Pilots who fly acrobatics and film in parks want a 3-inch freestyle FPV quadcopter that stays under the 250 g rules and still carries a full digital video set. We sell through specialist dealers, without the battery, and expect 1,000 a year. Dealers repair at the counter with hex keys, so a bent arm must come off without unsoldering anything. Retail price is to be about €550, and making cost €300 with the video set.

The craft flies outdoors over grass, dust and concrete, and crashes often. It must take:

- a 4S pack, 14.8 V, 730 mAh, 72 g, with an XT30 plug and a 15 mm strap
- a camera 20 mm wide, with two M2 screws 14 mm apart on each side
- its transmitter, 33.5 x 33.5 x 13 mm, on M2 screws in a 25.5 mm square, and two antennas on 3 mm stalks; a later variant has one antenna
- replacement control boards on a 20 mm square, and replacement motors with M2 holes on 9 to 12 mm circles
- propellers with a 1.5 mm bore and two M2 screws 5 mm apart
- an optional action camera on an M3 cross bolt

| Target | Limit |
|---|---|
| Mass without pack | 178 g |
| Take-off mass with the 72 g pack | below 250 g |
| Width x length x height, propellers turning, no pack | 210 x 190 x 75 mm |
| Full thrust | at least 5 times take-off weight |
| Rotor speed, full throttle | 45,000 rpm |
| Top speed | 130 km/h |
| Mixed flying on one pack | 5 minutes |
| Crash load up or down at one motor | 100 N, no lasting bend |
| Camera tilt, set by hand | level to 35° up |
| Arm change | no unsoldering |

# The design

## What the brief asks of each rotor and arm

Five times 250 g is 1,250 gf, or 313 gf a rotor. Hover needs 63 gf. A 100 N blow on a 250 g craft is 400 m/s², which also sets the loads on the camera and antennas. Five minutes on 80% of 730 mAh is a mean of 7 A.

## Letting a tall body stand between the discs

Boards, camera and pack make a body taller than the propeller plane, so the left and right discs must pass on either side of it. Front and rear discs only have to miss each other.

| Choice | Taken | Rejected, and why |
|---|---|---|
| Motor layout | Wide X: 112.5 mm across, 81.7 mm fore and aft, 139 mm diagonal | Square X with the same room for the body: 159 mm diagonal, arms 10 mm longer, 467 MPa at 100 N instead of 385 |
| Arms | Four separate, clamped between two plates | One-piece frame: lighter, but one bent arm means a full strip-down |
| Transmitter | Behind the boards | Under the boards: raises roof and pack by its 13 mm |
| Stator | 15 x 5 mm | 14 x 4 mm: torque goes with D²L, so 70%, or 26 mN m where 29 is needed |
| Frame material | Carbon laminate for the top and bottom plates, aluminium 7075-T6 for the middle plate and arms | All aluminium: 8.6 g heavier (2.8 against 1.6 g/cm³). All laminate: lighter still, but hard on cutters, and it splits where this alloy bends; the arms take the blows |

The discs are 76.1 mm across, so neighbours clear by 5.6 mm. At blade height the nearest part of the body is the receiver, which clears the disc by 3.2 mm.

## Arms that bend last and come off first

An arm is 6.2 mm wide and 3.5 mm thick. Its weakest loaded section is at the outer clamp screw, 47 mm from the motor, where 6.0 mm of width is left: 100 x 47 / (5.98 x 3.5² / 6) = 385 MPa. 7075-T6 yields near 500 MPa; 6061-T6, near 275, would bend at about 70 N.

Two M2 screws from below hold each arm, in press nuts in the middle plate. The root steps round the board-stack screw, so that screw stays in when the arm is pulled out. One shape serves all four corners, two of them turned over.

The two outer motor screws also hold the arm guard. Its holes and head recesses are slots like the arm's, because round ones would take only motors with holes on a 12 mm circle, and the brief wants 9 to 12 mm.

## Motor and propeller

The propeller sits directly on the motor bell. At 4300 rpm/V the motor gives 2.2 mN m/A.

| Each rotor | Needed | Available |
|---|---|---|
| Torque for 313 gf | 29 mN m (37 x 313/400) | 27 rated, 37 peak: enough in bursts, not continuously |
| Current at peak torque | 17 A (37/2.2) | controller channel laid out for 17 A |
| Blade pull at 45,000 rpm | about 135 N (0.33 g at 18.4 mm) | about 13 MPa at the nylon root, which yields near 40 when damp |

The 400 gf at peak torque is an estimate to be tested. Two 2 x 5 x 2.5 mm ball bearings carry the shaft, and an E-clip under the lower one takes the thrust. The outer blade has about 70 mm of pitch, which at 45,000 rpm advances 53 m/s against the 36 m/s of 130 km/h. A 50 mm pitch would advance 38 m/s and leave almost nothing for slip.

We buy wound stators, magnets and bearings, and machine the base and bell, so dealers can stock a balanced rotor to replace a bent one.

## A camera that is soft-mounted but holds its angle

Screws clamped through rubber lose their grip as it creeps. Each side of the camera is therefore screwed to a 0.8 mm aluminium cheek, metal on metal, and the cheek is moulded into a silicone insert that the cage grips. The lower screw is the pivot. The upper one runs in a slot whose ends stop the tilt at 0 and 40°. At 400 m/s² the 16.4 g camera pulls with 6.6 N about 8 mm from the pivot, so each upper screw, 14 mm out, has to hold only 2 N by friction. That an antenna's printed grip holds its 0.8 N isn't shown, and needs a pull test.

## The 22 mm bay

The speed controller lies below and the flight controller above, on silicone grommets. The stack screws end 2 mm under the roof. The transmitter lies behind, with the receiver taped to its lid.

## Pieces and processes at 1,000 a year

| Pieces | Material | Process and what it asks |
|---|---|---|
| Top and bottom plates | Carbon laminate | Routed wet from 2 mm sheet, to hold the dust; edges smoothed where leads and strap pass |
| Middle plate, four arms | 7075-T6 | Routed from sheet, anodised; rounded inside corners |
| Two cage plates | 7075-T6 | Milled, tapped; the model's bare finish must become clear anodising, as bare alloy corrodes against wet carbon |
| Cheeks | 6061-T6 | Laser-cut |
| Standoffs | 7075-T6 | Turned, tapped |
| Motor bases and bells | 7075-T6 | Turned, then milled; the bell's shaft bore and ring spigot cut in one chucking |
| Flux rings; shafts | 11SMnPb30; stainless 420 | Turned; shafts hardened and ground |
| Covers, antenna fittings, action camera mount | PA12 | Powder printed, which spares the €300 the cost of five moulds; slits give the two antenna fittings their spring |
| Arm guards | TPU | Injection moulded, 4,000 a year; draft |
| Propellers, two hands | PA6 | Injection moulded; 0.45 mm trailing edge |
| Camera inserts | Silicone | Moulded on to the cheeks |
| Battery pad | EPDM | Die cut |
| Two boards | FR4 | Placed and reflowed |

Screws, grommets, capacitor, plug, video set, receiver and antennas are bought.

## Power and wiring

At full throttle four motors at 17 A and the electronics at 1 A draw up to 69 A. An XT30 is sold for 30 A, but the mean over a five-minute flight is 7 A. The flight controller reads the current and takes the throttle back above 69 A, or when the root mean square of the last 10 s passes 30 A. It must always leave 6 A for hover, a floor that isn't in the model yet. A plain 30 A mean would let 69 A through for 4.3 s in every 10 s, which heats like 45 A; this limit leaves 1.8 s of full throttle. There is no fuse; unplugging isolates.

Three wires run along the top of each arm, tied at the root and taped near the motor, and are soldered to the controller from above. The camera cable has a slack loop over the transmitter that pays out as the camera tilts down. USB is reached from the right of the rear bay.

## Assembly and repair

1. Build and balance the motors. Clamp the arms between the bottom and middle plates.
2. Fit stack screws, standoffs, motors and guards.
3. Fit the speed controller and solder the motor wires; then the transmitter, receiver and flight controller.
4. Add the camera in its cage, the tail fittings and the covers.
5. Close with the top plate and action camera mount; fit the propellers last.

To change an arm, take off its motor and guard, cut the tie and tape, and remove two screws. The motor stays on its wires.

## Check against the brief

| Target | Verdict |
|---|---|
| 178 g without pack | Missed: that is the specified mass, but the pieces add up to an estimated 173 g, the wires to 6 g and the parts on the two boards to 4 g: 183 g, to be weighed |
| Below 250 g | Missed: 183 + 72 is 255 g. The laminate plates, at a dearer cut, already save 7.2 cm³ x (2.8 - 1.6) = 8.6 g. Laminate arms would save another 7.5 x (2.8 - 1.6) = 9 g and bring 174 and 246 g, but need a trial first. Until then a pack of 66 g or less is needed |
| 210 x 190 x 75 mm | Met: 189 x 169 x 64 mm, over discs and antennas |
| Thrust 5 times weight | To be tested: 4 x 400 gf would give 6.3 |
| 45,000 rpm | Missed in still air: about 41,500 expected. To be tested in flight: more as forward speed unloads the blades. Does the buyer need 45,000 at standstill? A faster winding would pass the controller's 17 A |
| 130 km/h | To be tested with the current limit, which allows only 1.8 s of full throttle to get there. The EU's class below 250 g (C0) allows only 19 m/s, or 68 km/h: is the craft to be sold in it? |
| 5 minutes | To be tested: hover draws 4 to 6 A |
| 100 N at a motor | To be tested: 385 MPa is under the arm's 500, but leaves out the notch of the screw hole; arm, screws and plates need a pull test |
| Tilt to 35° | Met: 0 to 40° |
| Arm change | To be tested: nothing is unsoldered, but a front arm's root must be eased 0.7 mm sideways past the side cover's front leg |
| Parts it must take | Met as drawn: 16.5 mm slots for the strap, XT30 plug, camera screws 14 mm apart, holes on 25.5 and 20 mm squares, motor slots for 9 to 12 mm, propeller screws 5 mm apart round a 1.5 mm pilot, 3.3 mm hole for the M3 bolt, sockets for two antennas. Not yet shown for the later variant's single antenna: the middle socket's 3.5 mm bore would be loose on a 3 mm stalk, and must be matched to that antenna |
| Grass and dust | Not shown: bay and motors are open. The boards need a lacquer, which the model lacks, and the motors a run in dust |
| €300 making cost | Not costed: the video set and every piece must be priced before release. One arm shape and untooled printed fittings serve it; the laminate plates work against it |

Weak spots of the model below:

- The aluminium arms cost the 9 g that would bring the craft under both mass targets. Laminate arms, which the model doesn't have, must first show that they don't split at 100 N and, being less stiff, don't shake worse in hover.
- Plug and leads run above their rating for seconds at a time.
- After 1.8 s of full throttle the current limit leaves only the 6 A of hover for the other 8.2 s of its 10, too little to catch a dive.
- Hover, at 16,000 to 18,000 rpm, shakes at 270 to 300 Hz, close to the arm's estimated 290 Hz. Each rotor is therefore balanced to G6.3, and vibration in hover is an early test. Balancing doesn't remove the resonance, so the arm's frequency must leave that band: 4 mm arms would have 290 x (4/3.5)^1.5, about 350 Hz, but add 3 g.

Next, with all five holding up its release:

1. Weigh the craft and pull-test an arm in the laminate plates.
2. Try laminate arms in the same pull test, in crashes and in hover.
3. Measure how hot plug and leads get under the current limit, and from that how much more than 6 A it can always leave, so that a pilot can catch a dive.
4. Put the questions of rotor speed and EU class to the buyer.
5. Price the video set and every piece against the €300.

design.py (build123d, millimetres) builds the pieces and their assembly, and ends with product, the parts list, where each made piece names the folder of its shop programs. Its other words: bodies: what moves as one, the first standing still; joins: how the copies of a body hold; joints: a tree, each at 0 in the pose drawn; holds_by: the pair that keeps a setting, or hand, or load; flexible: thin and springy; stops: copies that meet at the end of a range; cables: drawn only; order: each copy with the way it comes from, and how far; show: about six seconds of the product at work; in_place: wound, tied or threaded where it sits; yearly: how many are made in a year; spec: the ratings, loads, sizes and flows of such a product; drives: what moves each axis; tools: tool points with their payload; balances: it walks, flies, swims or balances; tolerances: datums, sizes and fits that matter, by piece. Part 1 of 2:

FILE: design.py
"""3-inch freestyle FPV quadcopter, digital version. x: right, y: forward, z: up."""
import math

from build123d import *


# Rotors
WHEELBASE = 139
DIAGONAL_ANGLE, ARM_ANGLE = 36, 38  # from the cross axis: the motor's place, and the swept arm
MOTOR_X, MOTOR_Y = (WHEELBASE / 2 * f(math.radians(DIAGONAL_ANGLE)) for f in (math.cos, math.sin))
# name, side, end, hand (1 turns anticlockwise from above), angle of the first blade
ROTORS = [("front right", 1, 1, -1, 168), ("rear right", 1, -1, 1, -45), ("rear left", -1, -1, -1, -13), ("front left", -1, 1, 1, 11)]

# Heights of the frame
PLATE_T, ARM_T, MIDDLE_T, BAY_H, PAD_T = 2, 3.5, 1.5, 22, 1.5
Z_BELLY = 2
Z_DECK = Z_BELLY + PLATE_T
Z_ARM = Z_DECK + ARM_T
Z_MIDDLE = Z_ARM + MIDDLE_T
Z_ROOF = Z_DECK + BAY_H
Z_TOP = Z_ROOF + PLATE_T

# M2 fasteners
M2, M2_PITCH, M2_CORE, M2_CLEAR = 2, 0.4, 1.6, 2.2
BUTTON_D, BUTTON_H = 3.5, 1.2
SINK_D = 4.5
NUT_AF, NUT_H, LOCK_NUT_H = 4, 1.6, 2.2
PRESS_NUT_D, PRESS_NUT_H, PRESS_NUT_SHANK, PRESS_NUT_KNURL, PRESS_NUT_DEPTH = 4.5, 1, 3.2, 3.3, 1.3

# Hole patterns: stack and transmitter take the 20 x 20 and 25.5 x 25.5 FPV standards
STACK, STACK_WIDE = 20, 25.5
ARM_SCREWS = [(7.8, 3), (19.2, 11.9)]
TAIL_X, TAIL_Y = 9.9, -57
CAGE_X = 12.3
CAGE_TOP_SCREWS, CAGE_FOOT_SCREW = (24.3, 38.4), 47
VTX_Y = -36.3
COVER_PEGS, PEG_D, PEG_HOLE = [(14.3, 0), (11.6, 23.5)], 1.8, 2.2
ROOF_PEGS, ROOF_PEG_H, ROOF_HOLE_H = [(10.4, -11.5), (10.4, 14.5)], 1, 1.4

# Outlines are corners (x, y, radius); those of symmetric pieces give the right half
BOTTOM_HALF = [(7, 53, 1), (9.3, 50, 1.2), (14.6, 50, 1.5), (14.6, 40, 3), (12.6, 37, 4), (12.6, 30, 4), (14, 27.5, 3), (16.4, 17.5, 3),
               (20.6, 17.9, 2.5), (25.4, 11.7, 3), (17.2, 5.3, 8), (17.2, -5.3, 8), (25.4, -11.7, 3), (20.6, -17.9, 2.5), (15.3, -17, 1.5), (15.3, -26, 3),
               (12.5, -30, 4), (12.5, -43, 4), (15.3, -46, 3), (15.3, -52, 3), (12.9, -55, 3), (12.9, -60, 2.8), (7.5, -60, 2), (5.5, -58.5, 2)]
# under the camera, the stack and the transmitter
BOTTOM_WINDOWS = [[(8, 39.5, 1.5), (8, 29, 1.5)], [(6, 14.5, 1.5), (6, 8, 3), (4, 5, 3), (4, -5, 3), (6, -8, 3), (6, -16.5, 1.5)],
                  [(7, -21, 1.5), (7, -28.5, 3), (9.3, -31, 3), (9.3, -41.5, 3), (7, -44, 3), (6, -54.5, 1.5)]]
# reliefs under the camera and under the capacitor
BOTTOM_POCKETS, BOTTOM_POCKET_H = [[(5.2, 56, 1.6), (5.2, 47.4, 1), (9.7, 47.4, 1.6), (9.7, 34, 1.6)], [(9.6, 27, 1.6), (9.6, 16.5, 1.6)]], 1.2
MIDDLE_HALF = [(6, 12.5, 4), (11, 15.6, 3), (20.5, 15.9, 2.5), (23.6, 11.3, 2.5), (12.2, 2.6, 2)]  # front quarter
MIDDLE_WINDOW = [(5.5, 9.3, 1.5), (3.5, 5, 3), (3.5, -5, 3), (5.5, -9.3, 1.5)]
TOP_HALF = [(7, 32.5, 2), (9.6, 36, 2), (9.6, 41, 1.2), (14.6, 41, 2), (14.6, 35.5, 3), (13.9, 34, 3), (13.9, 28.5, 3), (14.6, 27, 3), (14.6, 22, 3),
            (12.5, 18.5, 4), (12.5, -15, 4), (13.3, -18, 4), (13.3, -28, 4), (12.2, -31, 4), (12.2, -44, 4), (13, -47, 4), (12.7, -60, 2.6),
            (8, -60, 2), (6, -57.3, 2)]
TOP_WINDOWS = [[(2.2, 15, 0.8), (2.2, 7, 1), (5.4, 4.2, 0.8), (5.4, 11.5, 1)],
               [(2.8, -0.5, 0.8), (2.8, -23, 0.8), (5.9, -17.5, 2), (5.9, -6, 2)],
               [(2.9, -26.5, 0.8), (2.9, -49.5, 0.8), (6, -45, 2), (6, -33, 2)]]
TOP_POCKET, TOP_POCKET_H = [(8.2, 17, 1.6), (8.2, -14, 2), (10.6, -16.5, 2), (10.6, -51, 2), (5.5, -54.5, 2)], 1.1  # in the underside
LEAD_HOLE = [(5.8, 26.7, 1), (5.8, 20.8, 1.5), (2, 18.5, 1.5)]  # lets the XT30 plug through
STRAP_X, STRAP_L, STRAP_W = 10.4, 16.5, 1.7
PAD_HALF = [(1.8, 18, 0.5), (5, 20.5, 0.8), (10, 11, 1), (10, 9, 0.5), (9.2, 8.2, 0.5), (9.2, -8.2, 0.5), (10, -9, 0.5), (10, -37, 2), (6, -43, 0.5),
            (6, -33, 2), (2.9, -26.5, 0.8), (2.9, -43.5, 1)]

# Arm: x runs out along it from the motor's axis, y toward the nose or the tail
ARM_W = 6.2
ARM_ROOT = [(-44, 3.1, 6), (-49.6, 6.8, 3)]
MOTOR_PCD, MOTOR_PCD_MIN, MOTOR_RELIEF = 12, 9, 5
ARM_PAD = [(-9, 3.1, 3), (-5.4, 7.5, 2.4), (0, 5.4, 3), (5.4, 7.5, 2.4), (7.8, 3.2, 1.5), (11, 1.2, 1)]

# Arm guard, from the motor's axis
GUARD_BLOCK = [(7.5, 5.4, 0.7), (9.6, 5.4, 1.2), (13, 1.9, 1.2)]
GUARD_GROOVE = [(11.3, 4.4, 0.9)]  # down each flank
GUARD_H, GUARD_SOLE, GUARD_BOSS_D, GUARD_PLAY, GUARD_DRAFT = 8.5, 2.2, 5.8, 0.1, 1.5
GUARD_SEAT = 0.8  # with this seat squeezed to nothing, the screw's tip is still 0.5 under the coils

# Motor 1505; heights from the top of the arm
MOTOR_D, BASE_T, BASE_HUB_D, BASE_LUG_D = 19.4, 2.5, 10, 4
TUBE_D, TUBE_H, SEAT_D, SEAT_H, SHOULDER_D = 6.5, 9, 7.6, 3.8, 4.3
BEARING_ID, BEARING_OD, BEARING_W = 2, 5, 2.5  # MR52ZZ
BEARING_SEAT = BEARING_OD - 0.01  # N7
BEARING_Z, BALL_TRACK, BALL_D = (0, TUBE_H - BEARING_W), 1.75, 0.8  # the lower one is flush, so the clip slides on under the base
STATOR_D, STATOR_H, TEETH, AIR_GAP = 15, 5, 9, 0.2
POLES, MAGNET_H, MAGNET_ARC = 12, 5.4, 25
SPACER_H, SPACER_ARC, SPACER_R, SKIRT_R = 0.8, 4.6, 8.5, 7.9  # the bell's teeth between the magnets
RING_ID, RING_Z, RING_H = 17.6, 2.8, 7.2
BELL_Z = RING_Z + RING_H
SPIGOT_H, RIM_H, RIM_CHAMFER, BELL_HUB_D, PROP_SEAT_Z = 1, 0.9, 0.5, 8.6, 11.8
SPOKES, SPOKE_W, WINDOW_R = 6, 0.9, 0.8
SHAFT_PRESS, RING_PRESS = 0.012, 0.05
SHAFT_TIP_D, SHAFT_TOP, SHAFT_END = 1.5, 15.5, -1.4
COLLAR_D, COLLAR_H = 2.9, 0.4  # stops the bell's press, and with the clip's groove sets the end play
SHIM_D, SHIM_T, CLIP_T, CLIP_GROOVE = 2.9, 0.2, 0.4, 1.5  # DIN 6799 1.5; the shim, 0.1 to 0.3 thick, is picked for 0.05 to 0.1 of end play
Z_SHIM = BEARING_Z[0] - SHIM_T - 0.05
Z_CLIP = Z_SHIM - CLIP_T

# Propeller 3 x 3 x 3 with the T-mount hub: 1.5 bore, two M2 screws 5 apart
BLADES, HUB_D, HUB_H, PROP_SCREWS, BLADE_EDGE, HUB_DRAFT = 3, 9.7, 5, 5, 0.45, 0.05
# radius, leading edge (across, up), trailing edge (across, up), thickness, camber
# The root is thick and the sections' centres lie level, so that the spin pulls a blade straight
BLADE = [(3, 3, 3.5, -2.2, 0.7, 2.3, 0.1), (6.5, 4.3, 3.7, -2.6, 0.2, 2.1, 0.2), (10, 5.9, 4.1, -3.6, -0.5, 1.7, 0.3),
         (14, 6.9, 4.4, -4.2, -1, 1.4, 0.4), (19, 7, 4.3, -4.1, -0.8, 1.2, 0.4), (24, 6.5, 4, -3.7, -0.4, 1.05, 0.3),
         (29, 5.6, 3.6, -3.2, 0.2, 0.9, 0.2), (33.5, 4.3, 3.1, -2.7, 0.7, 0.8, 0.15), (36.5, 3.1, 2.8, -2.3, 1.1, 0.75, 0.1),
         (38, 1.8, 2.5, -2.1, 1.3, 0.7, 0.05)]
# Control points of a round-nosed aerofoil, thickest at a third of the chord: shares of chord, camber, thickness and land
AEROFOIL = [(0, 0, 0, 0), (0, 0, 0.65, 1.2), (1 / 6, 2 / 3, 1.3, 1.1), (1 / 2, 2, 1.3, 1), (1, 0, 0, 1)]

# Camera cage, seen from the side (y, z)
CAGE_T, CAGE_BAR_T, CAGE_CHAMFER = 4, 1.5, 0.5
CAGE_OUTLINE = [(21.7, 26, 0), (21.7, 23.6, 0), (26.9, 23.6, 1.1), (38.2, 4, 0), (50.2, 4, 1.1), (51.6, 1.5, 0), (53.5, 1.5, 0), (60, 8, 0), (51.4, 26, 0)]
CAGE_WINDOWS = [[(29.8, 23.6, 1.1), (36.2, 12.6, 1.1), (54.3, 12.6, 1.1), (49.7, 22.9, 1.1), (44.4, 22.9, 0.5), (43.3, 23.6, 1.1)],
                [(37.1, 11, 1.1), (40.2, 5.6, 1.1), (44.2, 5.6, 1.1), (45.2, 7, 0.5), (53.4, 7, 1.1), (55.6, 8.8, 1.1), (54.6, 11, 1.1)]]
KEY_NOTCH_R = 1.1  # lets a hex key reach the clamp screw at full tilt
# The insert's seat is open behind and below, and keeps 0.7 from camera, cheek and screw heads
SEAT_WALL = [(45.2, 7, 0.5), (53.8, 7, 1.1), (56.2, 8.8, 1.1), (50, 22.9, 1.1), (46, 22.9, 0.5), (44.2, 24.1, 1.1), (40.8, 24.1, 1.1), (38.4, 23.6, 0)]
CAGE_POCKET = [(23, 23.6, 0), (35, 1.5, 0), (45.2, 1.5, 0), *SEAT_WALL]
INSERT_FLANGE = [(27.1, 23.6, 0.6), (38, 4.7, 0.6), (45.2, 4.7, 0.6), *SEAT_WALL]
INSERT_RECESS = [(38.6, 19.4, 0.5), (41, 14.2, 0.5), (51.3, 14.2, 0.5), (48.9, 19.4, 0.5)]
INSERT_KEY, INSERT_SKIN, INSERT_SETBACK, INSERT_SQUEEZE, HEAD_WAY = 1, 0.8, 0.2, 0.15, 3.7
CHEEK_T, CHEEK_MARGIN, CHEEK_LOBE, CHEEK_KEYS, CHEEK_KEY_D = 0.8, 1.9, (48, 15.5), [(40, 14.5), (45, 15.5)], 2.5

# Camera, 20 mm standard width; its origin is the lower screw, y runs along the lens
CAMERA_W, CAMERA_H, CAMERA_SCREWS, CAMERA_CHAMFER = 20, 20, 14, 1.7
CAMERA_PIVOT, CAMERA_TILT, CAMERA_TILT_MAX = (42.2, 7.4), 25, 40
CAMERA_BACK, CAMERA_BACK_W = -9.5, 13
BARREL_D, BARREL_W, BARREL_FROM, BARREL_TO, LENS_D, BEZEL_D = 21.4, 19, 4, 15, 15, 17

# Action camera mount: three prongs with an M3 cross bolt
MOUNT_T = 1.5
MOUNT_HALF = [(7.5, 38.5, 1), (9.3, 41.2, 1), (14.8, 41.2, 2.2), (14.8, 35.5, 2), (13.9, 34, 2), (13.9, 28.5, 2), (14.8, 27, 2), (14.8, 21.3, 2.4),
              (10, 21.3, 2), (5, 27, 1)]
PRONG_T, PRONG_GAP, PRONG_R, PRONG_Y, PRONG_Z, PRONG_HOLE = 2.8, 3.2, 4.6, 36.3, 35.4, 3.3
PRONG_FLARE, SADDLE_W = 1.3, 2.2

# Side covers
COVER_X, COVER_WALL, COVER_CREASE, COVER_TOP_X = 16.8, 1.2, 18, 12.9
COVER_REAR, COVER_BEND, COVER_FRONT, COVER_FRONT_X = -19.2, 15.5, 26.7, 13.6
COVER_SIDE = [(-20, 12.4, 0), (-5.4, 12.4, 1), (-3.9, 9.3, 1), (-3.9, 4, 0), (3.9, 4, 0), (3.9, 9.3, 1), (5.4, 12.4, 1), (17.4, 12.4, 2.5),
              (17.4, 4, 0), (27, 4, 0), (27, 18.5, 0), (21.5, 18.5, 1.5), (16.3, 26, 0), (-13.3, 26, 0), (-20, 17.8, 0)]
COVER_VENTS, COVER_VENT_Z = (-9.6, 12.6), 23.6

# Tail
STANDOFF_D, STANDOFF_THREAD = 3.5, 5.5
SLEEVE_D, TAIL_WALL_Y, TAIL_WALL_T, HOLDER_H = 6.2, -60, 1.5, 6
# The slit sleeves are printed, then reamed, and spring on to the standoffs; the top plate comes down on a crush nib on each
SLEEVE_BORE, SLEEVE_REAM, HEADROOM = 3.4, 3.43, 0.5
DIPOLE_Y, DIPOLE_Z, DIPOLE_L, DIPOLE_D = -66.4, 5.8, 55, 1.2
SOCKET_AT, SOCKET_D, SOCKET_L = (8.3, -65.4, 23), 6, 7
ANTENNA_OUT, ANTENNA_BACK = 25, 26.5
STALK_D, STALK_L, CAP_D, CAP_H = 3, 30, 13.4, 14
GRIP_D, GRIP_L, SOCKET_BORE, PLUG_WAY, SLIT = 2.8, 2, 3.2, 2.6, 0.8  # the grip as printed, then reamed 0.1 larger
COAX_X, COAX_Z, COAX_PLUG = 2.7, 12.8, 2
SPARE_AT, SPARE_LEAN, SPARE_D, SPARE_HOLE = (0, -67, 25.6), 15, 9, 3.5

# Electronics
BOARD_T, BOARD_HOLE = 1.6, 3
ESC_HALF = [(8.2, 25.6, 1), (9.9, 24.4, 1), (9.9, 17, 1), (15, 17, 1), (15, -18, 1)]
USB_MOUTH, USB_TAB = (9, -27), 5.4  # USB type C, facing out of the rear bay's open right side
FC_OUTLINE = [(13.5, 16, 2), (13.5, -18.5, 2), (USB_MOUTH[0], -18.5, 1), (USB_MOUTH[0], USB_MOUTH[1] - USB_TAB, 0.5), (-0.8, USB_MOUTH[1] - USB_TAB, 1),
              (-0.8, USB_MOUTH[1] + USB_TAB, 1), (2.2, USB_MOUTH[1] + USB_TAB, 1), (2.2, -16.6, 1), (-13.5, -16.6, 2), (-13.5, 16, 2)]
# a motor's three half bridges; its wires come up through plated holes at the board's edge and are soldered from above
BRIDGES, MOTOR_PAD_X, MOTOR_PAD_HOLE = (2, 6, 14.4), 13.8, 1.1
BATTERY_PAD, BATTERY_HOLE = (4.9, 17.9), 2.6
BOOT_BUTTON = (-4.2, -6)  # under a window of the top plate
RECEIVER_PADS = [(-6.2 + 1.6 * k, -9) for k in range(4)]
# JST SH sockets, 1 mm pitch: the middle of the mouth, and how far a mated plug stands out
FC_SOCKET, VIDEO_SOCKET, SOCKET_AXIS, SOCKET_PLUG = (-2.1, -16), (0, 15.3), 1.5, 2
# The harness is soldered into the speed controller's rear edge, where the transmitter leaves no room for a plug
HARNESS, HARNESS_HOLE = ["CURRENT", "M4", "M3", "M2", "M1", "GND", "VBAT"], 0.5
HARNESS_PADS = [(FC_SOCKET[0] + 1.2 * (k - len(HARNESS) // 2), -17) for k in range(len(HARNESS))]
# Its slack lets the plug go into the flight controller and come out; the loop lies left of the USB socket's tab
HARNESS_LOOP, HARNESS_LOOP_R, HARNESS_LANE = (-3.9, -23.5, 20.3), 2, 0.7
# As fitted, squeezed by a tenth; the stack screws then stand 3.2 above the lock nuts' seat
GROMMET_D, GROMMET_FOOT, GROMMET_MIDDLE, GROMMET_HEAD = 4.5, 1.6, 2.3, 0.8
Z_ESC = Z_MIDDLE + NUT_H + GROMMET_FOOT
Z_FC = Z_ESC + BOARD_T + 2 * GROMMET_MIDDLE
Z_STACK_NUT = Z_FC + BOARD_T + GROMMET_HEAD
VTX_W, VTX_H, VTX_SEAM = 33.5, 13, 10
SLACK_AT, SLACK_R, SLACK_Z = (3, -45.2), 6, (24.6, 24.6, 24.4, 23.9, 23, 21.5, 19.5)  # the loop in the camera's cable
RECEIVER_AT, RECEIVER_SIZE, TAPE_T = (-10, -39), (10, 18, 3), 1
# The can is tied under the speed controller's front tab; its leads, 3.5 apart, bend straight up into the board
CAPACITOR_D, CAPACITOR_L, CAPACITOR_AT, CAPACITOR_HOLE = 8, 16, (-1.3, 21.6), 0.8
CAPACITOR_PADS = [(8.5, CAPACITOR_AT[1] + way * 1.75) for way in (-1, 1)]
TIE_HOLE, TIE_HOLE_D = (0, CAPACITOR_AT[1] - CAPACITOR_D / 2 - 0.35), 2.4
PLUG_AT, PLUG_TURN = (1.6, -40, 32.05), (12, 0, 6)  # XT30: 10.2 x 5.2, pins 5 apart
PLUG_W, PLUG_H, PLUG_L, PLUG_PINS, PLUG_SLEEVE = 10.2, 5.2, 9.5, 5, 7
WIRE_D, TIE_AT, WRAP_AT, WRAP_L = 1.4, -39.6, -14, 8


def outline(corners):
    """A face from corners (x, y, radius)."""
    if sum(a[0] * b[1] - a[1] * b[0] for a, b in zip(corners, corners[1:] + corners[:1])) < 0:
        corners = corners[::-1]
    ends = []
    for k, (x, y, r) in enumerate(corners):
        p = Vector(x, y)
        a, b = ((Vector(*corners[n % len(corners)][:2]) - p).normalized() for n in (k - 1, k + 1))
        half = math.radians(a.get_angle(b)) / 2
        run = r / math.tan(half)
        ends.append((p + a * run, p + (a + b).normalized() * (r / math.sin(half) - r), p + b * run))
    edges = []
    for k, (start, crown, end) in enumerate(ends):
        if corners[k][2]:
            edges.append(Edge.make_three_point_arc(start, crown, end))
        edges.append(Edge.make_line(end, ends[(k + 1) % len(ends)][0]))
    return Face(Wire(edges))


def left(corners):
    return [(-x, y, r) for x, y, r in reversed(corners)]


def behind(corners):
    return [(x, -y, r) for x, y, r in reversed(corners)]


def both_sides(corners):
    return corners + left(corners)


def pair(x, y):
    return [(x, y), (-x, y)]


def square(pitch, y=0):
    return [(sx * pitch / 2, y + sy * pitch / 2) for sx in (1, -1) for sy in (1, -1)]


def polar(r, angle):
    return r * math.cos(math.radians(angle)), r * math.sin(math.radians(angle))


def on_arm(side, end, along, across=0):
    """The place in plan of a point on an arm."""
    p = Vector(MOTOR_X, MOTOR_Y) + Vector(along, across).rotate(Axis.Z, ARM_ANGLE)
    return side * p.X, end * p.Y


def in_arm(x, y):
    """A place in plan as the front right arm has it."""
    p = Vector(x - MOTOR_X, y - MOTOR_Y).rotate(Axis.Z, -ARM_ANGLE)
    return p.X, p.Y


def heading(side, end):
    return end * (ARM_ANGLE if side > 0 else 180 - ARM_ANGLE)


def from_below(x, y, z):
    return Location((x, y, z), (180, 0, 0))


def turned(profile):
    """A half section from points (radius, z)."""
    return Plane.XZ * outline([(r, z, 0) for r, z in profile])


def beside(x, corners):
    """An outline (y, z) standing at x."""
    return Plane.YZ.offset(x) * outline(corners)


UP = (Align.CENTER, Align.CENTER, Align.MIN)
ARM_HOLES = [(side * x, end * y) for _, side, end, _, _ in ROTORS for x, y in ARM_SCREWS]
STACK_HOLES = square(STACK) + square(STACK_WIDE)
MOTOR_HOLES = [polar(MOTOR_PCD / 2, 45 + 90 * k) for k in range(4)]
CAGE_IN, CAGE_OUT = CAGE_X - CAGE_T / 2, CAGE_X + CAGE_T / 2



def make_bottom_plate():
    with BuildPart() as plate:
        extrude(outline(both_sides(BOTTOM_HALF)), PLATE_T)
        for window in BOTTOM_WINDOWS:
            extrude(outline(both_sides(window)), PLATE_T, mode=Mode.SUBTRACT)
        for pocket in BOTTOM_POCKETS:
            extrude(Pos(0, 0, PLATE_T) * outline(both_sides(pocket)), -BOTTOM_POCKET_H, mode=Mode.SUBTRACT)
        with BuildSketch():
            with Locations(*ARM_HOLES, *square(STACK_WIDE), *square(STACK, VTX_Y), *square(STACK_WIDE, VTX_Y), *pair(TAIL_X, TAIL_Y), *pair(CAGE_X, CAGE_FOOT_SCREW)):
                Circle(M2_CLEAR / 2)
            with Locations(*[at for peg in COVER_PEGS for at in pair(*peg)]):
                Circle(PEG_HOLE / 2)
        extrude(amount=PLATE_T, mode=Mode.SUBTRACT)
        with Locations(*[Location((x, y, 0), (180, 0, 0)) for x, y in square(STACK)]):
            CounterSinkHole(M2_CLEAR / 2, SINK_D / 2, PLATE_T, 90)
    return plate.part


def make_middle_plate():
    with BuildPart() as plate:
        extrude(outline(both_sides(MIDDLE_HALF + behind(MIDDLE_HALF))), MIDDLE_T)
        extrude(outline(both_sides(MIDDLE_WINDOW)), MIDDLE_T, mode=Mode.SUBTRACT)
        with Locations(*STACK_HOLES):
            Hole(M2_CLEAR / 2)
        with Locations(*ARM_HOLES):
            Hole(PRESS_NUT_SHANK / 2)
    return plate.part


def make_top_plate():
    with BuildPart() as plate:
        extrude(outline(both_sides(TOP_HALF)), PLATE_T)
        for window in (*TOP_WINDOWS, *map(left, TOP_WINDOWS), both_sides(LEAD_HOLE)):
            extrude(outline(window), PLATE_T, mode=Mode.SUBTRACT)
        extrude(outline(both_sides(TOP_POCKET)), TOP_POCKET_H, mode=Mode.SUBTRACT)
        with BuildSketch():
            with Locations(*pair(STRAP_X, 0)):
                SlotOverall(STRAP_L, STRAP_W, rotation=90)  # for a 15 mm battery strap
        extrude(amount=PLATE_T, mode=Mode.SUBTRACT)
        with Locations(*pair(TAIL_X, TAIL_Y), *[at for y in CAGE_TOP_SCREWS for at in pair(CAGE_X, y)]):
            Hole(M2_CLEAR / 2)
        with Locations(*[from_below(x, y, 0) for peg in ROOF_PEGS for x, y in pair(*peg)]):
            Hole(PEG_HOLE / 2, ROOF_HOLE_H)  # for the side covers
    return plate.part


def arm_outline():
    """The root steps round the stack screw, and its heel ends 0.05 short of the craft's cross plane."""
    gap, slope, r = 0.05, math.radians(ARM_ANGLE), M2_CLEAR / 2
    x, y = in_arm(*square(STACK)[0])
    toe, heel = ((-(MOTOR_Y - gap + across * math.cos(slope)) / math.sin(slope), across, 1) for across in (y - r, -ARM_W / 2))
    root = ARM_ROOT + [(x + r, ARM_ROOT[-1][1], 1), (x + r, y - r, r), toe, heel]
    return outline(root + behind(ARM_PAD)[::-1] + ARM_PAD[::-1])


def make_arm():
    """One shape for all four: two are turned over. Front and rear heels bear on each other; with its two screws out an arm slides free."""
    with BuildPart() as arm:
        extrude(arm_outline(), ARM_T)
        with Locations(*[in_arm(*at) for at in (*ARM_SCREWS, square(STACK_WIDE)[0])]):
            Hole(M2_CLEAR / 2)
        with BuildSketch():
            Circle(MOTOR_RELIEF / 2)
            with PolarLocations((MOTOR_PCD + MOTOR_PCD_MIN) / 4, 4, 45):
                SlotCenterToCenter((MOTOR_PCD - MOTOR_PCD_MIN) / 2, M2_CLEAR)  # motors with M2 holes on 9 to 12 mm
        extrude(amount=ARM_T, mode=Mode.SUBTRACT)
    return arm.part


def make_standoff():
    with BuildPart() as standoff:
        Cylinder(STANDOFF_D / 2, BAY_H, align=UP)
        chamfer(standoff.edges().filter_by(GeomType.CIRCLE), 0.2)
        with Locations(Location((0, 0, BAY_H)), Location((0, 0, 0), (180, 0, 0))):
            CounterBoreHole(M2_CORE / 2, M2 / 2, STANDOFF_THREAD, STANDOFF_THREAD + 1.5)
    return standoff.part


def make_battery_pad():
    with BuildPart() as pad:
        extrude(outline(both_sides(PAD_HALF)), PAD_T)
        for window in (*TOP_WINDOWS[:2], *map(left, TOP_WINDOWS[:2])):
            extrude(outline(window), PAD_T, mode=Mode.SUBTRACT)
    return pad.part


# Camera cage

def clamp_screw_at(tilt):
    """Where the camera's upper screw stands, seen from the side."""
    return Vector(CAMERA_PIVOT) + Vector(polar(CAMERA_SCREWS, 90 + tilt))


def screw_ways(width):
    """Pivot below, tilt slot above."""
    with BuildSketch(mode=Mode.PRIVATE) as ways:
        with BuildLine():
            arc = CenterArc(CAMERA_PIVOT, CAMERA_SCREWS, 90, CAMERA_TILT_MAX)
        SlotArc(arc, width)
        with Locations(CAMERA_PIVOT):
            Circle(width / 2)
    return ways.sketch


def make_cage_plate_right():
    with BuildPart() as cage:
        extrude(beside(CAGE_IN, CAGE_OUTLINE), CAGE_T)
        chamfer(cage.faces().filter_by(Axis.X).edges(), CAGE_CHAMFER)
        for window in CAGE_WINDOWS:
            extrude(beside(CAGE_IN, window), CAGE_T, mode=Mode.SUBTRACT)
        with BuildSketch(Plane.YZ.offset(CAGE_IN)):
            with Locations(clamp_screw_at(CAMERA_TILT_MAX)):
                Circle(KEY_NOTCH_R)
        extrude(amount=CAGE_T, mode=Mode.SUBTRACT)
        extrude(beside(CAGE_IN, CAGE_POCKET), CAGE_T - CAGE_BAR_T, mode=Mode.SUBTRACT)
        with Locations(*[(CAGE_X, y, Z_ROOF) for y in CAGE_TOP_SCREWS], Location((CAGE_X, CAGE_FOOT_SCREW, Z_DECK), (180, 0, 0))):
            Hole(M2 / 2, 3.5)
    return cage.part


def make_cage_plate_left():
    with BuildPart() as cage:
        add(mirror(make_cage_plate_right(), Plane.YZ, mode=Mode.PRIVATE))
    return cage.part


def make_camera_cheek():
    """The camera's screws clamp it to this plate, whose slot ends stop the tilt. It floats in the soft insert."""
    ways = screw_ways(M2_CLEAR)
    with BuildPart() as cheek:
        with BuildSketch():
            with BuildLine():
                Polyline(clamp_screw_at(CAMERA_TILT_MAX), CAMERA_PIVOT, CHEEK_LOBE, clamp_screw_at(0))
                CenterArc(CAMERA_PIVOT, CAMERA_SCREWS, 90, CAMERA_TILT_MAX)
            make_face()
            offset(amount=CHEEK_MARGIN)
            add(ways, mode=Mode.SUBTRACT)
            with Locations(*CHEEK_KEYS):
                Circle(CHEEK_KEY_D / 2, mode=Mode.SUBTRACT)
        extrude(amount=CHEEK_T)
    return cheek.part


def cheek_place(side):
    return Plane.YZ.offset(side * (CAMERA_W + CHEEK_T) / 2 - CHEEK_T / 2).location


def make_camera_insert_right():
    """Soft mount, moulded on to the cheek. Its flange and its two keys are oversize, so that the cage grips it."""
    inside, cheek, bars = CAMERA_W / 2 + INSERT_SETBACK, CAMERA_W / 2 + CHEEK_T, CAGE_OUT - CAGE_BAR_T
    plate, heads, shanks = cheek_place(1) * make_camera_cheek(), screw_ways(HEAD_WAY), screw_ways(M2_CLEAR)
    with BuildPart() as insert:
        extrude(beside(inside, INSERT_FLANGE), bars + INSERT_SQUEEZE - inside)
        for window in CAGE_WINDOWS:
            with BuildSketch(Plane.YZ.offset(bars)):
                add(outline(window))
                offset(amount=INSERT_SQUEEZE)
            extrude(amount=INSERT_KEY)
        extrude(beside(cheek + INSERT_SKIN, INSERT_RECESS), CAGE_T, mode=Mode.SUBTRACT)
        for x, ways in ((cheek, heads), (inside, shanks)):
            extrude(Plane.YZ.offset(x) * ways, CAGE_T, dir=(1, 0, 0), mode=Mode.SUBTRACT)
        add(plate, mode=Mode.SUBTRACT)
    return insert.part


def make_camera_insert_left():
    with BuildPart() as insert:
        add(mirror(make_camera_insert_right(), Plane.YZ, mode=Mode.PRIVATE))
    return insert.part


def lens_plane(y):
    return Plane((0, y, CAMERA_SCREWS / 2), x_dir=(1, 0, 0), z_dir=(0, 1, 0))


def make_camera():
    mid, half = CAMERA_SCREWS / 2, CAMERA_H / 2
    side_view = [(BARREL_FROM, mid + half, 0), (-2, mid + half, 2), (CAMERA_BACK, mid + 3, 2), (CAMERA_BACK, mid - 2, 2), (-2, mid - half, 2), (BARREL_FROM, mid - half, 0)]
    plan = [(BARREL_W / 2, BARREL_TO, 0), (BARREL_W / 2, 2.5, 0), (CAMERA_W / 2, 2, 0), (CAMERA_W / 2, -4, 0), (CAMERA_BACK_W / 2, CAMERA_BACK, 0)]
    with BuildPart() as camera:
        extrude(beside(-CAMERA_W / 2, side_view), CAMERA_W)
        chamfer([edge for edge in camera.faces().filter_by(Axis.X).edges() if edge.center().Y < BARREL_FROM - 0.1], CAMERA_CHAMFER)
        extrude(outline(both_sides(plan)), 2 * CAMERA_H, both=True, mode=Mode.INTERSECT)
        with BuildSketch(lens_plane(BARREL_FROM)):
            Circle(BARREL_D / 2)
            Rectangle(BARREL_W, BARREL_D, mode=Mode.INTERSECT)
        extrude(amount=BARREL_TO - BARREL_FROM - 0.5)
        chamfer(camera.faces().sort_by(Axis.Y)[-1].edges(), 0.7)
        with BuildSketch(lens_plane(BARREL_TO)):
            Circle(BEZEL_D / 2)
        extrude(amount=-0.5)
        with BuildSketch(lens_plane(BARREL_TO)):
            Circle(LENS_D / 2)
        extrude(amount=-1.5, mode=Mode.SUBTRACT)
        with Locations(*[Location((side * CAMERA_W / 2, 0, z), (0, side * 90, 0)) for side in (1, -1) for z in (0, CAMERA_SCREWS)]):
            Hole(M2 / 2, 3.8)
    return camera.part


def make_camera_lens():
    with BuildPart() as lens:
        with BuildSketch(Plane.XY.offset(CAMERA_SCREWS / 2)):
            with BuildLine():
                rim, crown = (LENS_D / 2, BARREL_TO - 0.7), (0, BARREL_TO + 0.7)
                Polyline(crown, (0, BARREL_TO - 1.5), (LENS_D / 2, BARREL_TO - 1.5), rim)
                TangentArc(crown, rim, tangent=(1, 0))
            make_face()
        revolve(axis=Axis((0, 0, CAMERA_SCREWS / 2), (0, 1, 0)))
    return lens.part



def make_action_camera_mount():
    pitch, root = PRONG_T + PRONG_GAP, MOUNT_HALF[-1][1]
    width = 2 * pitch + PRONG_T
    with BuildPart() as mount:
        extrude(Pos(0, 0, Z_TOP) * outline(both_sides(MOUNT_HALF)), MOUNT_T)
        for x in (-pitch, 0, pitch):
            with BuildSketch(Plane.YZ.offset(x)):
                with BuildLine():
                    Line((root, Z_TOP + MOUNT_T), (MOUNT_HALF[0][1], Z_TOP + MOUNT_T))
                    CenterArc((PRONG_Y, PRONG_Z), PRONG_R, -25, 160)
                    Line((root, Z_TOP + MOUNT_T), Vector(PRONG_Y, PRONG_Z) + Vector(*polar(PRONG_R, 135)))
                    Line((MOUNT_HALF[0][1], Z_TOP + MOUNT_T), Vector(PRONG_Y, PRONG_Z) + Vector(*polar(PRONG_R, -25)))
                make_face()
            extrude(amount=PRONG_T / 2, both=True)
        # flared roots outside the prongs, and a saddle in each gap with a groove on either side
        for side in (1, -1):
            with BuildSketch(Plane.XZ.offset(-root - 1.2)):
                add(outline([(side * (width / 2 + dx), Z_TOP + MOUNT_T + dz, 0) for dx, dz in ((-0.5, 0), (PRONG_FLARE, 0), (0.4, 0.4), (0, PRONG_FLARE), (-0.5, PRONG_FLARE))]))
            extrude(amount=root + 1.2 - MOUNT_HALF[0][1])
        saddle = [(root + 0.6, Z_TOP + MOUNT_T, 0), (root + 2.4, Z_TOP + 2.8, 0), (PRONG_Y - 3, Z_TOP + 2.2, 0), (PRONG_Y + 1.5, Z_TOP + 2.2, 0), (PRONG_Y + 2, Z_TOP + MOUNT_T, 0)]
        for x, _ in pair(pitch / 2, 0):
            extrude(beside(x - SADDLE_W / 2, saddle), SADDLE_W)
        # bevel that leaves the camera room to sway at full tilt
        extrude(beside(-CAMERA_W / 2 + 1, [(35, Z_TOP, 0), (42, Z_TOP, 0), (42, Z_TOP + 1.8, 0)]), CAMERA_W - 2, mode=Mode.SUBTRACT)
        with Locations(*[(x, y, Z_TOP) for screw in CAGE_TOP_SCREWS for x, y in pair(CAGE_X, screw)]):
            Hole(M2_CLEAR / 2)
        with Locations(Location((width / 2, PRONG_Y, PRONG_Z), (0, 90, 0))):
            CounterBoreHole(PRONG_HOLE / 2, 2.8, 0.8, width)
        with BuildSketch(Plane.YZ.offset(-width / 2)):
            with Locations((PRONG_Y, PRONG_Z)):
                RegularPolygon(5.6 / 2, 6, major_radius=False, rotation=90)  # trap for an M3 nut
        extrude(amount=1.4, mode=Mode.SUBTRACT)
    return mount.part


def cover_body(wall):
    """The cover's outside, or with a wall the room behind it."""
    inner = 9.8 - wall
    across = [(inner, Z_DECK, 0), (COVER_X - wall, Z_DECK, 0), (COVER_X - wall, COVER_CREASE - wall / 4, 0), (COVER_TOP_X - 1.12 * wall, Z_ROOF, 0), (inner, Z_ROOF, 0)]
    plan = [(inner, COVER_REAR - wall, 0), (COVER_X - wall, COVER_REAR - wall, 0), (COVER_X - wall, COVER_BEND - wall / 7, 0),
            (COVER_FRONT_X - 0.75 * wall, COVER_FRONT - wall, 2 - wall), (inner, COVER_FRONT - wall, 0)]
    with BuildPart(mode=Mode.PRIVATE) as body:
        extrude(Plane.XZ * outline(across), 30, both=True)
        extrude(outline(plan), Z_ROOF, mode=Mode.INTERSECT)
    return body.part


def make_side_cover_right():
    skin, room = cover_body(0), cover_body(COVER_WALL)
    with BuildPart() as cover:
        add(skin)
        add(room, mode=Mode.SUBTRACT)
        extrude(beside(0, COVER_SIDE), 2 * COVER_X, mode=Mode.INTERSECT)
        with BuildSketch(Plane.YZ):
            with Locations(*[(y, COVER_VENT_Z) for y in COVER_VENTS]):
                RegularPolygon(1.1, 3, rotation=90)
        extrude(amount=COVER_X, mode=Mode.SUBTRACT)
        # feet with pegs that drop into the bottom plate
        for (x, y), reach in zip(COVER_PEGS, (1.7, 2.1)):
            with BuildSketch(Plane.XY.offset(Z_DECK)):
                with Locations((x + reach / 2 - 0.65, y + (y > 0) * 0.6)):
                    Rectangle(reach + 1.3, 3.6)
            extrude(amount=2.5)
            with Locations((x, y, Z_DECK - 1.6)):
                Cone(PEG_D / 2 - 0.3, PEG_D / 2, 0.3, align=UP)
            with Locations((x, y, Z_DECK - 1.3)):
                Cylinder(PEG_D / 2, 1.3, align=UP)
        # lugs with pegs that the top plate comes down on
        with Locations(*[(x, y, Z_ROOF) for x, y in ROOF_PEGS]):
            with Locations((0.5, 0, -1.4)):
                Box(3.4, 3, 1.4, align=UP)
            Cylinder(PEG_D / 2, ROOF_PEG_H - 0.3, align=UP)
            with Locations((0, 0, ROOF_PEG_H - 0.3)):
                Cone(PEG_D / 2, PEG_D / 2 - 0.3, 0.3, align=UP)
    return cover.part


def make_side_cover_left():
    with BuildPart() as cover:
        add(mirror(make_side_cover_right(), Plane.YZ, mode=Mode.PRIVATE))
    return cover.part


def guard_slots(width):
    """Slots in plan, under the arm's two outer ones."""
    with BuildSketch(mode=Mode.PRIVATE) as slots:
        with PolarLocations((MOTOR_PCD + MOTOR_PCD_MIN) / 4, 2, -45, 180):
            SlotCenterToCenter((MOTOR_PCD - MOTOR_PCD_MIN) / 2, width)
    return slots.sketch


def make_arm_guard():
    """Rim round the arm's tip and landing foot; the two outer motor screws hold it. The mould parts at the arm's underside."""
    bosses, holes, recesses = guard_slots(GUARD_BOSS_D), guard_slots(M2_CLEAR), guard_slots(BUTTON_D + 0.4)
    block = Pos(0, 0, Z_DECK) * outline(GUARD_BLOCK + behind(GUARD_BLOCK))
    tip = Pos(GUARD_PLAY, 0, Z_DECK) * outline([(0, ARM_PAD[2][1], 0), *ARM_PAD[3:], *behind(ARM_PAD[3:]), (0, -ARM_PAD[2][1], 0)])
    with BuildPart() as guard:
        extrude(block, GUARD_H - Z_DECK, taper=GUARD_DRAFT)
        extrude(block, -Z_DECK, taper=GUARD_DRAFT)
        chamfer(guard.edges().group_by(Axis.Z)[0], 0.4)
        with Locations(*[(x, y, 0) for x, y, _ in GUARD_GROOVE + behind(GUARD_GROOVE)]):
            Cylinder(GUARD_GROOVE[0][2], GUARD_H, align=UP, mode=Mode.SUBTRACT)
        with BuildSketch(Plane.XY.offset(Z_DECK)):
            add(bosses)
            with Locations((5.25, 0)):
                Rectangle(6.5, 2 * MOTOR_HOLES[0][1])
        extrude(amount=-GUARD_SOLE)
        extrude(tip, GUARD_H, taper=-1, mode=Mode.SUBTRACT)
        for slots, depth in ((holes, GUARD_SOLE), (recesses, GUARD_SOLE - GUARD_SEAT)):
            extrude(Pos(0, 0, Z_DECK - GUARD_SOLE) * slots, depth, mode=Mode.SUBTRACT)
    return guard.part


def tail_wall():
    """Two sleeves for the standoffs and the wall between them, in plan."""
    with BuildSketch(mode=Mode.PRIVATE) as plan:
        with Locations(*pair(TAIL_X, TAIL_Y)):
            Circle(SLEEVE_D / 2)
        with Locations((0, TAIL_WALL_Y + TAIL_WALL_T / 2)):
            Rectangle(2 * TAIL_X, TAIL_WALL_T)
        with Locations(*pair(TAIL_X, TAIL_Y)):
            Circle(SLEEVE_BORE / 2, mode=Mode.SUBTRACT)
            # slit in front, so that nylon sleeves grip as TPU ones do
            Rectangle(SLIT, SLEEVE_D, align=(Align.CENTER, Align.MIN), mode=Mode.SUBTRACT)
    return plan.sketch


def sleeve_lead_ins(z):
    with BuildPart(mode=Mode.PRIVATE) as cones:
        with Locations(*[(x, y, z) for x, y in pair(TAIL_X, TAIL_Y)]):
            Cone(SLEEVE_BORE / 2 + 0.4, SLEEVE_BORE / 2, 0.4, align=UP)
    return cones.part


def make_receiver_antenna_holder():
    wall, lead_ins, clip_w, clip_h, flare = tail_wall(), sleeve_lead_ins(Z_DECK), 4.4, 3.8, 2
    length = TAIL_WALL_Y - DIPOLE_Y + 3.6
    with BuildPart() as holder:
        with BuildSketch(Plane.XY.offset(Z_DECK)):
            with Locations(*pair(TAIL_X, TAIL_WALL_Y + 1 - length / 2)):
                RectangleRounded(clip_w, length, 1.2)
        extrude(amount=clip_h)
        fillet(holder.edges().group_by(Axis.Z)[-1], 1)
        extrude(Pos(0, 0, Z_DECK) * wall, HOLDER_H)
        # the arms flare into the wall, inboard and on top
        inner = TAIL_X - clip_w / 2
        root = [(inner - flare, TAIL_WALL_Y, 0), (inner + 1, TAIL_WALL_Y, 0), (inner + 1, TAIL_WALL_Y - flare, 0), (inner, TAIL_WALL_Y - flare, 0)]
        for corners in (root, left(root)):
            extrude(Pos(0, 0, Z_DECK) * outline(corners), clip_h - 1)
        top = Z_DECK + clip_h
        for x, _ in pair(TAIL_X, 0):
            extrude(beside(x - 1.2, [(TAIL_WALL_Y + 0.4, top, 0), (TAIL_WALL_Y - flare, top, 0), (TAIL_WALL_Y + 0.4, top + flare, 0)]), 2.4)
        add(lead_ins, mode=Mode.SUBTRACT)
        with BuildSketch(Plane.YZ):
            with Locations((DIPOLE_Y, DIPOLE_Z)):
                # the dipole snaps in from behind, through a throat with a lead-in
                Circle(DIPOLE_D / 2)
                Polygon((0, 0.3), (-0.9, 0.3), (-3, 0.8), (-3, -0.8), (-0.9, -0.3), (0, -0.3), align=None)
                # slit, so that nylon jaws spring as TPU ones do
                with Locations((2.5, 0)):
                    SlotOverall(5, SLIT)
        extrude(amount=2 * TAIL_X, both=True, mode=Mode.SUBTRACT)
        with Locations((0, TAIL_WALL_Y, Z_DECK + HOLDER_H)):
            Box(2 * TAIL_X - SLEEVE_D / 2 - 1, TAIL_WALL_T + 1, 2, align=(Align.CENTER, Align.MIN, Align.MAX))  # rib
        with Locations(Location((0, TAIL_WALL_Y, DIPOLE_Z), (90, 0, 0))):
            Hole(PLUG_WAY / 2, TAIL_WALL_T)
    return holder.part


def antenna_plane(side):
    """The mouth of an antenna's socket; z runs along the antenna."""
    way = Vector(0, 0, 1).rotate(Axis.Y, side * ANTENNA_OUT).rotate(Axis.X, ANTENNA_BACK)
    return Plane((side * SOCKET_AT[0], *SOCKET_AT[1:]), x_dir=Vector(0, 1, 0).cross(way), z_dir=way)


def make_antenna_mount():
    foot, wall = Z_DECK + HOLDER_H, tail_wall()
    lead_ins = sleeve_lead_ins(foot)
    spare = Plane(SPARE_AT, x_dir=(1, 0, 0), z_dir=Vector(0, 0, 1).rotate(Axis.X, SPARE_LEAN))
    with BuildPart() as mount:
        # middle socket, for the single antenna of the other versions
        with BuildSketch(spare):
            Circle(SPARE_D / 2)
            Rectangle(SPARE_D - 1.6, 9, align=(Align.CENTER, Align.MIN))
        extrude(amount=-5)
        extrude(beside(-3, [(TAIL_WALL_Y, 13, 0), (-68, 20.5, 0), (TAIL_WALL_Y, 23, 0)]), 6)
        for side in (1, -1):
            with BuildSketch(antenna_plane(side)):
                Circle(SOCKET_D / 2)
            extrude(amount=-SOCKET_L - 4)
        for x, _ in pair(5.6, 0):
            extrude(beside(x - 1.2, [(TAIL_WALL_Y, 12, 0), (-68.8, 18, 0.5), (-68.8, 21, 0.5), (TAIL_WALL_Y, 21, 0)]), 2.4)
        with Locations((0, TAIL_WALL_Y, foot)):
            Box(40, 20, Z_TOP - foot, align=(Align.CENTER, Align.MAX, Align.MIN), mode=Mode.INTERSECT)
        extrude(Pos(0, 0, foot) * wall, Z_ROOF - HEADROOM - foot)
        add(lead_ins, mode=Mode.SUBTRACT)
        with Locations(*[(x, y, Z_ROOF - HEADROOM) for x, y in pair(TAIL_X - (SLEEVE_D + SLEEVE_BORE) / 4, TAIL_Y)]):
            Cone(0.6, 0.4, HEADROOM, align=UP)
        with BuildSketch(spare.offset(2)):
            Circle(SPARE_HOLE / 2)
            Rectangle(1.6, 6, align=(Align.CENTER, Align.MIN))
        extrude(amount=-6, mode=Mode.SUBTRACT)
        # a reamed, slit ring at each mouth grips the stalk; the antenna's plug passes through the floor
        for side in (1, -1):
            with Locations(antenna_plane(side)):
                CounterBoreHole(PLUG_WAY / 2, GRIP_D / 2, SOCKET_L, SOCKET_L + 4)
                Cone(GRIP_D / 2, GRIP_D / 2 + 0.3, 0.3, align=(Align.CENTER, Align.CENTER, Align.MAX), mode=Mode.SUBTRACT)
                Box(SLIT, SOCKET_D / 2 + 0.2, 4.5, align=(Align.CENTER, Align.MIN, Align.MAX), mode=Mode.SUBTRACT)
                with Locations((0, 0, -SOCKET_L)):
                    Cylinder(SOCKET_BORE / 2, SOCKET_L - GRIP_L, align=UP, mode=Mode.SUBTRACT)
        with Locations(*[(x, y, COAX_Z + 0.8) for x, y in pair(COAX_X + 0.4, TAIL_WALL_Y)]):
            Box(3, 4, 3.6, mode=Mode.SUBTRACT)  # ways for the antenna cables
    return mount.part


# Motor

def make_motor_base():
    with BuildPart() as base:
        with BuildSketch() as cross:
            Circle(BASE_HUB_D / 2)
            for angle in (45, -45):
                SlotCenterToCenter(MOTOR_PCD, BASE_LUG_D, rotation=angle)
            fillet([v for v in cross.vertices() if math.hypot(v.X, v.Y) < BASE_HUB_D / 2 + 0.1], 1.1)
        extrude(amount=BASE_T)
        Cylinder(SEAT_D / 2, SEAT_H, align=UP)
        Cylinder(TUBE_D / 2, TUBE_H, align=UP)
        chamfer(base.edges().sort_by(Axis.Z)[-1], 0.2)
        bore, low, high = BEARING_SEAT / 2, BEARING_Z[0] + BEARING_W, BEARING_Z[1]
        revolve(turned([(0, 0), (bore + 0.2, 0), (bore, 0.2), (bore, low), (SHOULDER_D / 2, low), (SHOULDER_D / 2, high), (bore, high),
                        (bore, TUBE_H - 0.2), (bore + 0.2, TUBE_H), (0, TUBE_H)]), Axis.Z, mode=Mode.SUBTRACT)
        with Locations(*MOTOR_HOLES):
            Hole(M2 / 2)
    return base.part


def make_stator_core():
    with BuildPart() as core:
        with BuildSketch(Plane.XY.offset(SEAT_H)):
            Circle(STATOR_D / 2)
            Circle(STATOR_D / 2 - 0.6, mode=Mode.SUBTRACT)
            with PolarLocations(STATOR_D / 2, TEETH, 180 / TEETH):
                Rectangle(2, 1.1, mode=Mode.SUBTRACT)
            with PolarLocations(5.5, TEETH):
                Rectangle(3.2, 1.5)
            Circle(4.2)
            Circle(TUBE_D / 2 + 0.02, mode=Mode.SUBTRACT)
        extrude(amount=STATOR_H)
    return core.part


def make_stator_winding():
    """Nine coils, joined by their crossovers."""
    with BuildPart() as winding:
        for k in range(TEETH):
            with BuildSketch(Plane.YZ.rotated((0, 0, 360 * k / TEETH)).offset(4.4)):
                with Locations((0, SEAT_H + STATOR_H / 2)):
                    RectangleRounded(3, STATOR_H + 1.6, 1.1)
                    Rectangle(1.5, STATOR_H, mode=Mode.SUBTRACT)
            extrude(amount=2.3)
        revolve(turned([(4.25, SEAT_H - 0.7), (4.9, SEAT_H - 0.7), (4.9, SEAT_H - 0.1), (4.25, SEAT_H - 0.1)]), Axis.Z)
    return winding.part


def make_bearing_outer():
    """Outer ring with its two shields."""
    with BuildPart() as ring:
        Cylinder(BEARING_OD / 2, BEARING_W, align=UP)
        Hole(1.5)
        with Locations((0, 0, BEARING_W / 2)):
            Torus(BALL_TRACK, BALL_D / 2 + 0.02, mode=Mode.SUBTRACT)
    return ring.part


def make_bearing_inner():
    with BuildPart() as ring:
        Cylinder(1.45, BEARING_W, align=UP)
        Hole(BEARING_ID / 2)
        with Locations((0, 0, BEARING_W / 2)):
            Torus(BALL_TRACK, BALL_D / 2)
    return ring.part

def bell_section():
    rim, spigot, bore, hub, seat = MOTOR_D / 2, (RING_ID + RING_PRESS) / 2, BEARING_ID / 2, TUBE_H + COLLAR_H, BELL_Z - SPIGOT_H
    return [(bore + 0.15, hub), (3.7, hub), (3.7, BELL_Z), (SKIRT_R, BELL_Z), (SKIRT_R, seat - SPACER_H), (SPACER_R, seat - SPACER_H), (SPACER_R, seat),
            (spigot - 0.2, seat), (spigot, seat + 0.2), (spigot, BELL_Z), (rim, BELL_Z), (rim, BELL_Z + RIM_H - RIM_CHAMFER), (rim - RIM_CHAMFER, BELL_Z + RIM_H),
            (BELL_HUB_D / 2, PROP_SEAT_Z), (bore, PROP_SEAT_Z), (bore, hub + 0.15)]


def bell_windows():
    with BuildSketch(mode=Mode.PRIVATE) as windows:
        Circle(SKIRT_R)
        Circle(BELL_HUB_D / 2, mode=Mode.SUBTRACT)
        with PolarLocations(MOTOR_D / 4, SPOKES):
            Rectangle(MOTOR_D / 2, SPOKE_W, mode=Mode.SUBTRACT)
        fillet(windows.vertices(), WINDOW_R)
    return windows.sketch


def magnet_seat():
    """The gap between two of the bell's teeth, in plan; the first magnet lies in its middle."""
    half = (360 / POLES - SPACER_ARC) / 2
    return [(*polar(r, MAGNET_ARC / 2 + way * half), 0) for r, way in ((6, -1), (12, -1), (12, 1), (6, 1))]


def make_motor_bell():
    windows, seat = bell_windows(), outline(magnet_seat())
    with BuildPart() as bell:
        revolve(turned(bell_section()), Axis.Z)
        with BuildSketch(Plane.XY.offset(BELL_Z - SPIGOT_H)):
            with PolarLocations(0, POLES):
                add(seat)
        extrude(amount=-SPACER_H, mode=Mode.SUBTRACT)
        extrude(Pos(0, 0, BELL_Z - 0.1) * windows, 2, mode=Mode.SUBTRACT)
        with Locations((0, PROP_SCREWS / 2), (0, -PROP_SCREWS / 2)):
            Hole(M2 / 2, 2 * PROP_SEAT_Z)
    return bell.part


def make_flux_ring():
    with BuildPart() as ring:
        with Locations((0, 0, RING_Z)):
            Cylinder(MOTOR_D / 2, RING_H, align=UP)
        Hole(RING_ID / 2, 2 * BELL_Z)
        chamfer(ring.edges().filter_by(GeomType.CIRCLE), 0.1)
    return ring.part


def make_magnet():
    inner, outer, top = STATOR_D / 2 + AIR_GAP, RING_ID / 2 - 0.02, BELL_Z - SPIGOT_H
    with BuildPart() as magnet:
        revolve(turned([(inner, top - MAGNET_H), (outer, top - MAGNET_H), (outer, top), (inner, top)]), Axis.Z, MAGNET_ARC)
    return magnet.part


def make_balancing_putty():
    outer, top = RING_ID / 2 - 0.02, BELL_Z - SPIGOT_H - MAGNET_H
    with BuildPart() as putty:
        revolve(turned([(outer - 0.6, top), (outer - 0.3, top - 0.6), (outer, top - 0.6), (outer, top)]), Axis.Z)
    return putty.part


def shaft_section():
    """Clip groove, bearing journal, collar, press seat for the bell, pilot for the propeller."""
    journal, seat, tip, groove = BEARING_ID / 2 - 0.005, (BEARING_ID + SHAFT_PRESS) / 2, SHAFT_TIP_D / 2 - 0.005, CLIP_GROOVE / 2
    hub, shoulder = TUBE_H + COLLAR_H, PROP_SEAT_Z - 0.1
    return [(journal - 0.2, SHAFT_END), (journal, SHAFT_END + 0.2), (journal, Z_CLIP), (groove, Z_CLIP), (groove, Z_SHIM + 0.05), (journal, Z_SHIM + 0.05),
            (journal, TUBE_H), (COLLAR_D / 2, TUBE_H), (COLLAR_D / 2, hub), (seat, hub), (seat, shoulder - 0.15), (seat - 0.1, shoulder), (tip, shoulder),
            (tip, SHAFT_TOP - 0.2), (tip - 0.2, SHAFT_TOP)]


def make_motor_shaft():
    with BuildPart() as shaft:
        revolve(turned([(0, SHAFT_END), *shaft_section(), (0, SHAFT_TOP)]), Axis.Z)
    return shaft.part


def make_shim():
    with BuildPart() as shim:
        Cylinder(SHIM_D / 2, SHIM_T, align=UP)
        Hole(BEARING_ID / 2 + 0.02)
    return shim.part


def make_e_clip():
    with BuildPart() as clip:
        with BuildSketch():
            Circle(2)
            Circle(CLIP_GROOVE / 2, mode=Mode.SUBTRACT)
            Rectangle(2, 1.3, align=(Align.MIN, Align.CENTER), mode=Mode.SUBTRACT)
        extrude(amount=CLIP_T)
    return clip.part


# Propellers

def blade_point(row, along, bow, swell=0, land=0):
    """A point of a blade's section, by its shares of chord (from the leading edge), camber, thickness and the trailing edge's land."""
    r, lead_y, lead_z, trail_y, trail_z, thick, camber = row
    lead, trail = Vector(r, lead_y, lead_z), Vector(r, trail_y, trail_z)
    return lead + (trail - lead) * along + Vector(0, 0, bow * camber + (swell * (thick - BLADE_EDGE) + land * BLADE_EDGE) / 2)


def blade_section(row):
    back, face = ([blade_point(row, along, bow, way * swell, way * land) for along, bow, swell, land in AEROFOIL] for way in (1, -1))
    return Face(Wire([Edge.make_bezier(*back), Edge.make_line(back[-1], face[-1]), Edge.make_bezier(*face[::-1])]))


def make_propeller_ccw():
    with BuildPart(mode=Mode.PRIVATE) as blade:
        loft([blade_section(row) for row in BLADE])
    with BuildPart() as propeller:
        Cone(HUB_D / 2, HUB_D / 2 - HUB_DRAFT, HUB_H, align=UP)
        with PolarLocations(0, BLADES):
            add(blade.part)
        Hole(SHAFT_TIP_D / 2)
        with Locations((0, PROP_SCREWS / 2), (0, -PROP_SCREWS / 2)):
            Cone(M2_CLEAR / 2, M2_CLEAR / 2 - HUB_DRAFT, HUB_H, align=UP, mode=Mode.SUBTRACT)
        with Locations(*pair(PROP_SCREWS / 2 + 0.25, 0)):
            Cone(0.9, 0.8, HUB_H - 1.5, align=UP, mode=Mode.SUBTRACT)  # cored from below
    return propeller.part


def make_propeller_cw():
    with BuildPart() as propeller:
        add(mirror(make_propeller_ccw(), Plane.XZ, mode=Mode.PRIVATE))
    return propeller.part


# Boards

def motor_pads(side, end):
    return [(side * MOTOR_PAD_X, end * y) for y in BRIDGES]


def make_speed_controller():
    phases = [at for _, side, end, _, _ in ROTORS for at in motor_pads(side, end)]
    with BuildPart() as board:
        extrude(outline(both_sides(ESC_HALF)), BOARD_T)
        for places, d in ((square(STACK), BOARD_HOLE), (pair(*BATTERY_PAD), BATTERY_HOLE), (phases, MOTOR_PAD_HOLE), (CAPACITOR_PADS, CAPACITOR_HOLE),
                          (HARNESS_PADS, HARNESS_HOLE), ([TIE_HOLE], TIE_HOLE_D)):
            with Locations(*places):
                Hole(d / 2)
    return board.part


def make_flight_controller():
    with BuildPart() as board:
        extrude(outline(FC_OUTLINE), BOARD_T)
        with Locations(*square(STACK)):
            Hole(BOARD_HOLE / 2)
    return board.part


def grommet(below, above):
    out, neck, bore, top = GROMMET_D / 2, BOARD_HOLE / 2, M2 / 2, BOARD_T + above
    with BuildPart() as rubber:
        revolve(turned([(bore, -below), (out - 0.3, -below), (out, 0), (neck, 0), (neck, BOARD_T), (out, BOARD_T), (out - 0.3, top), (bore, top)]), Axis.Z)
    return rubber.part


def make_grommet():
    return grommet(GROMMET_FOOT, GROMMET_MIDDLE)


def make_upper_grommet():
    return grommet(GROMMET_MIDDLE, GROMMET_HEAD)
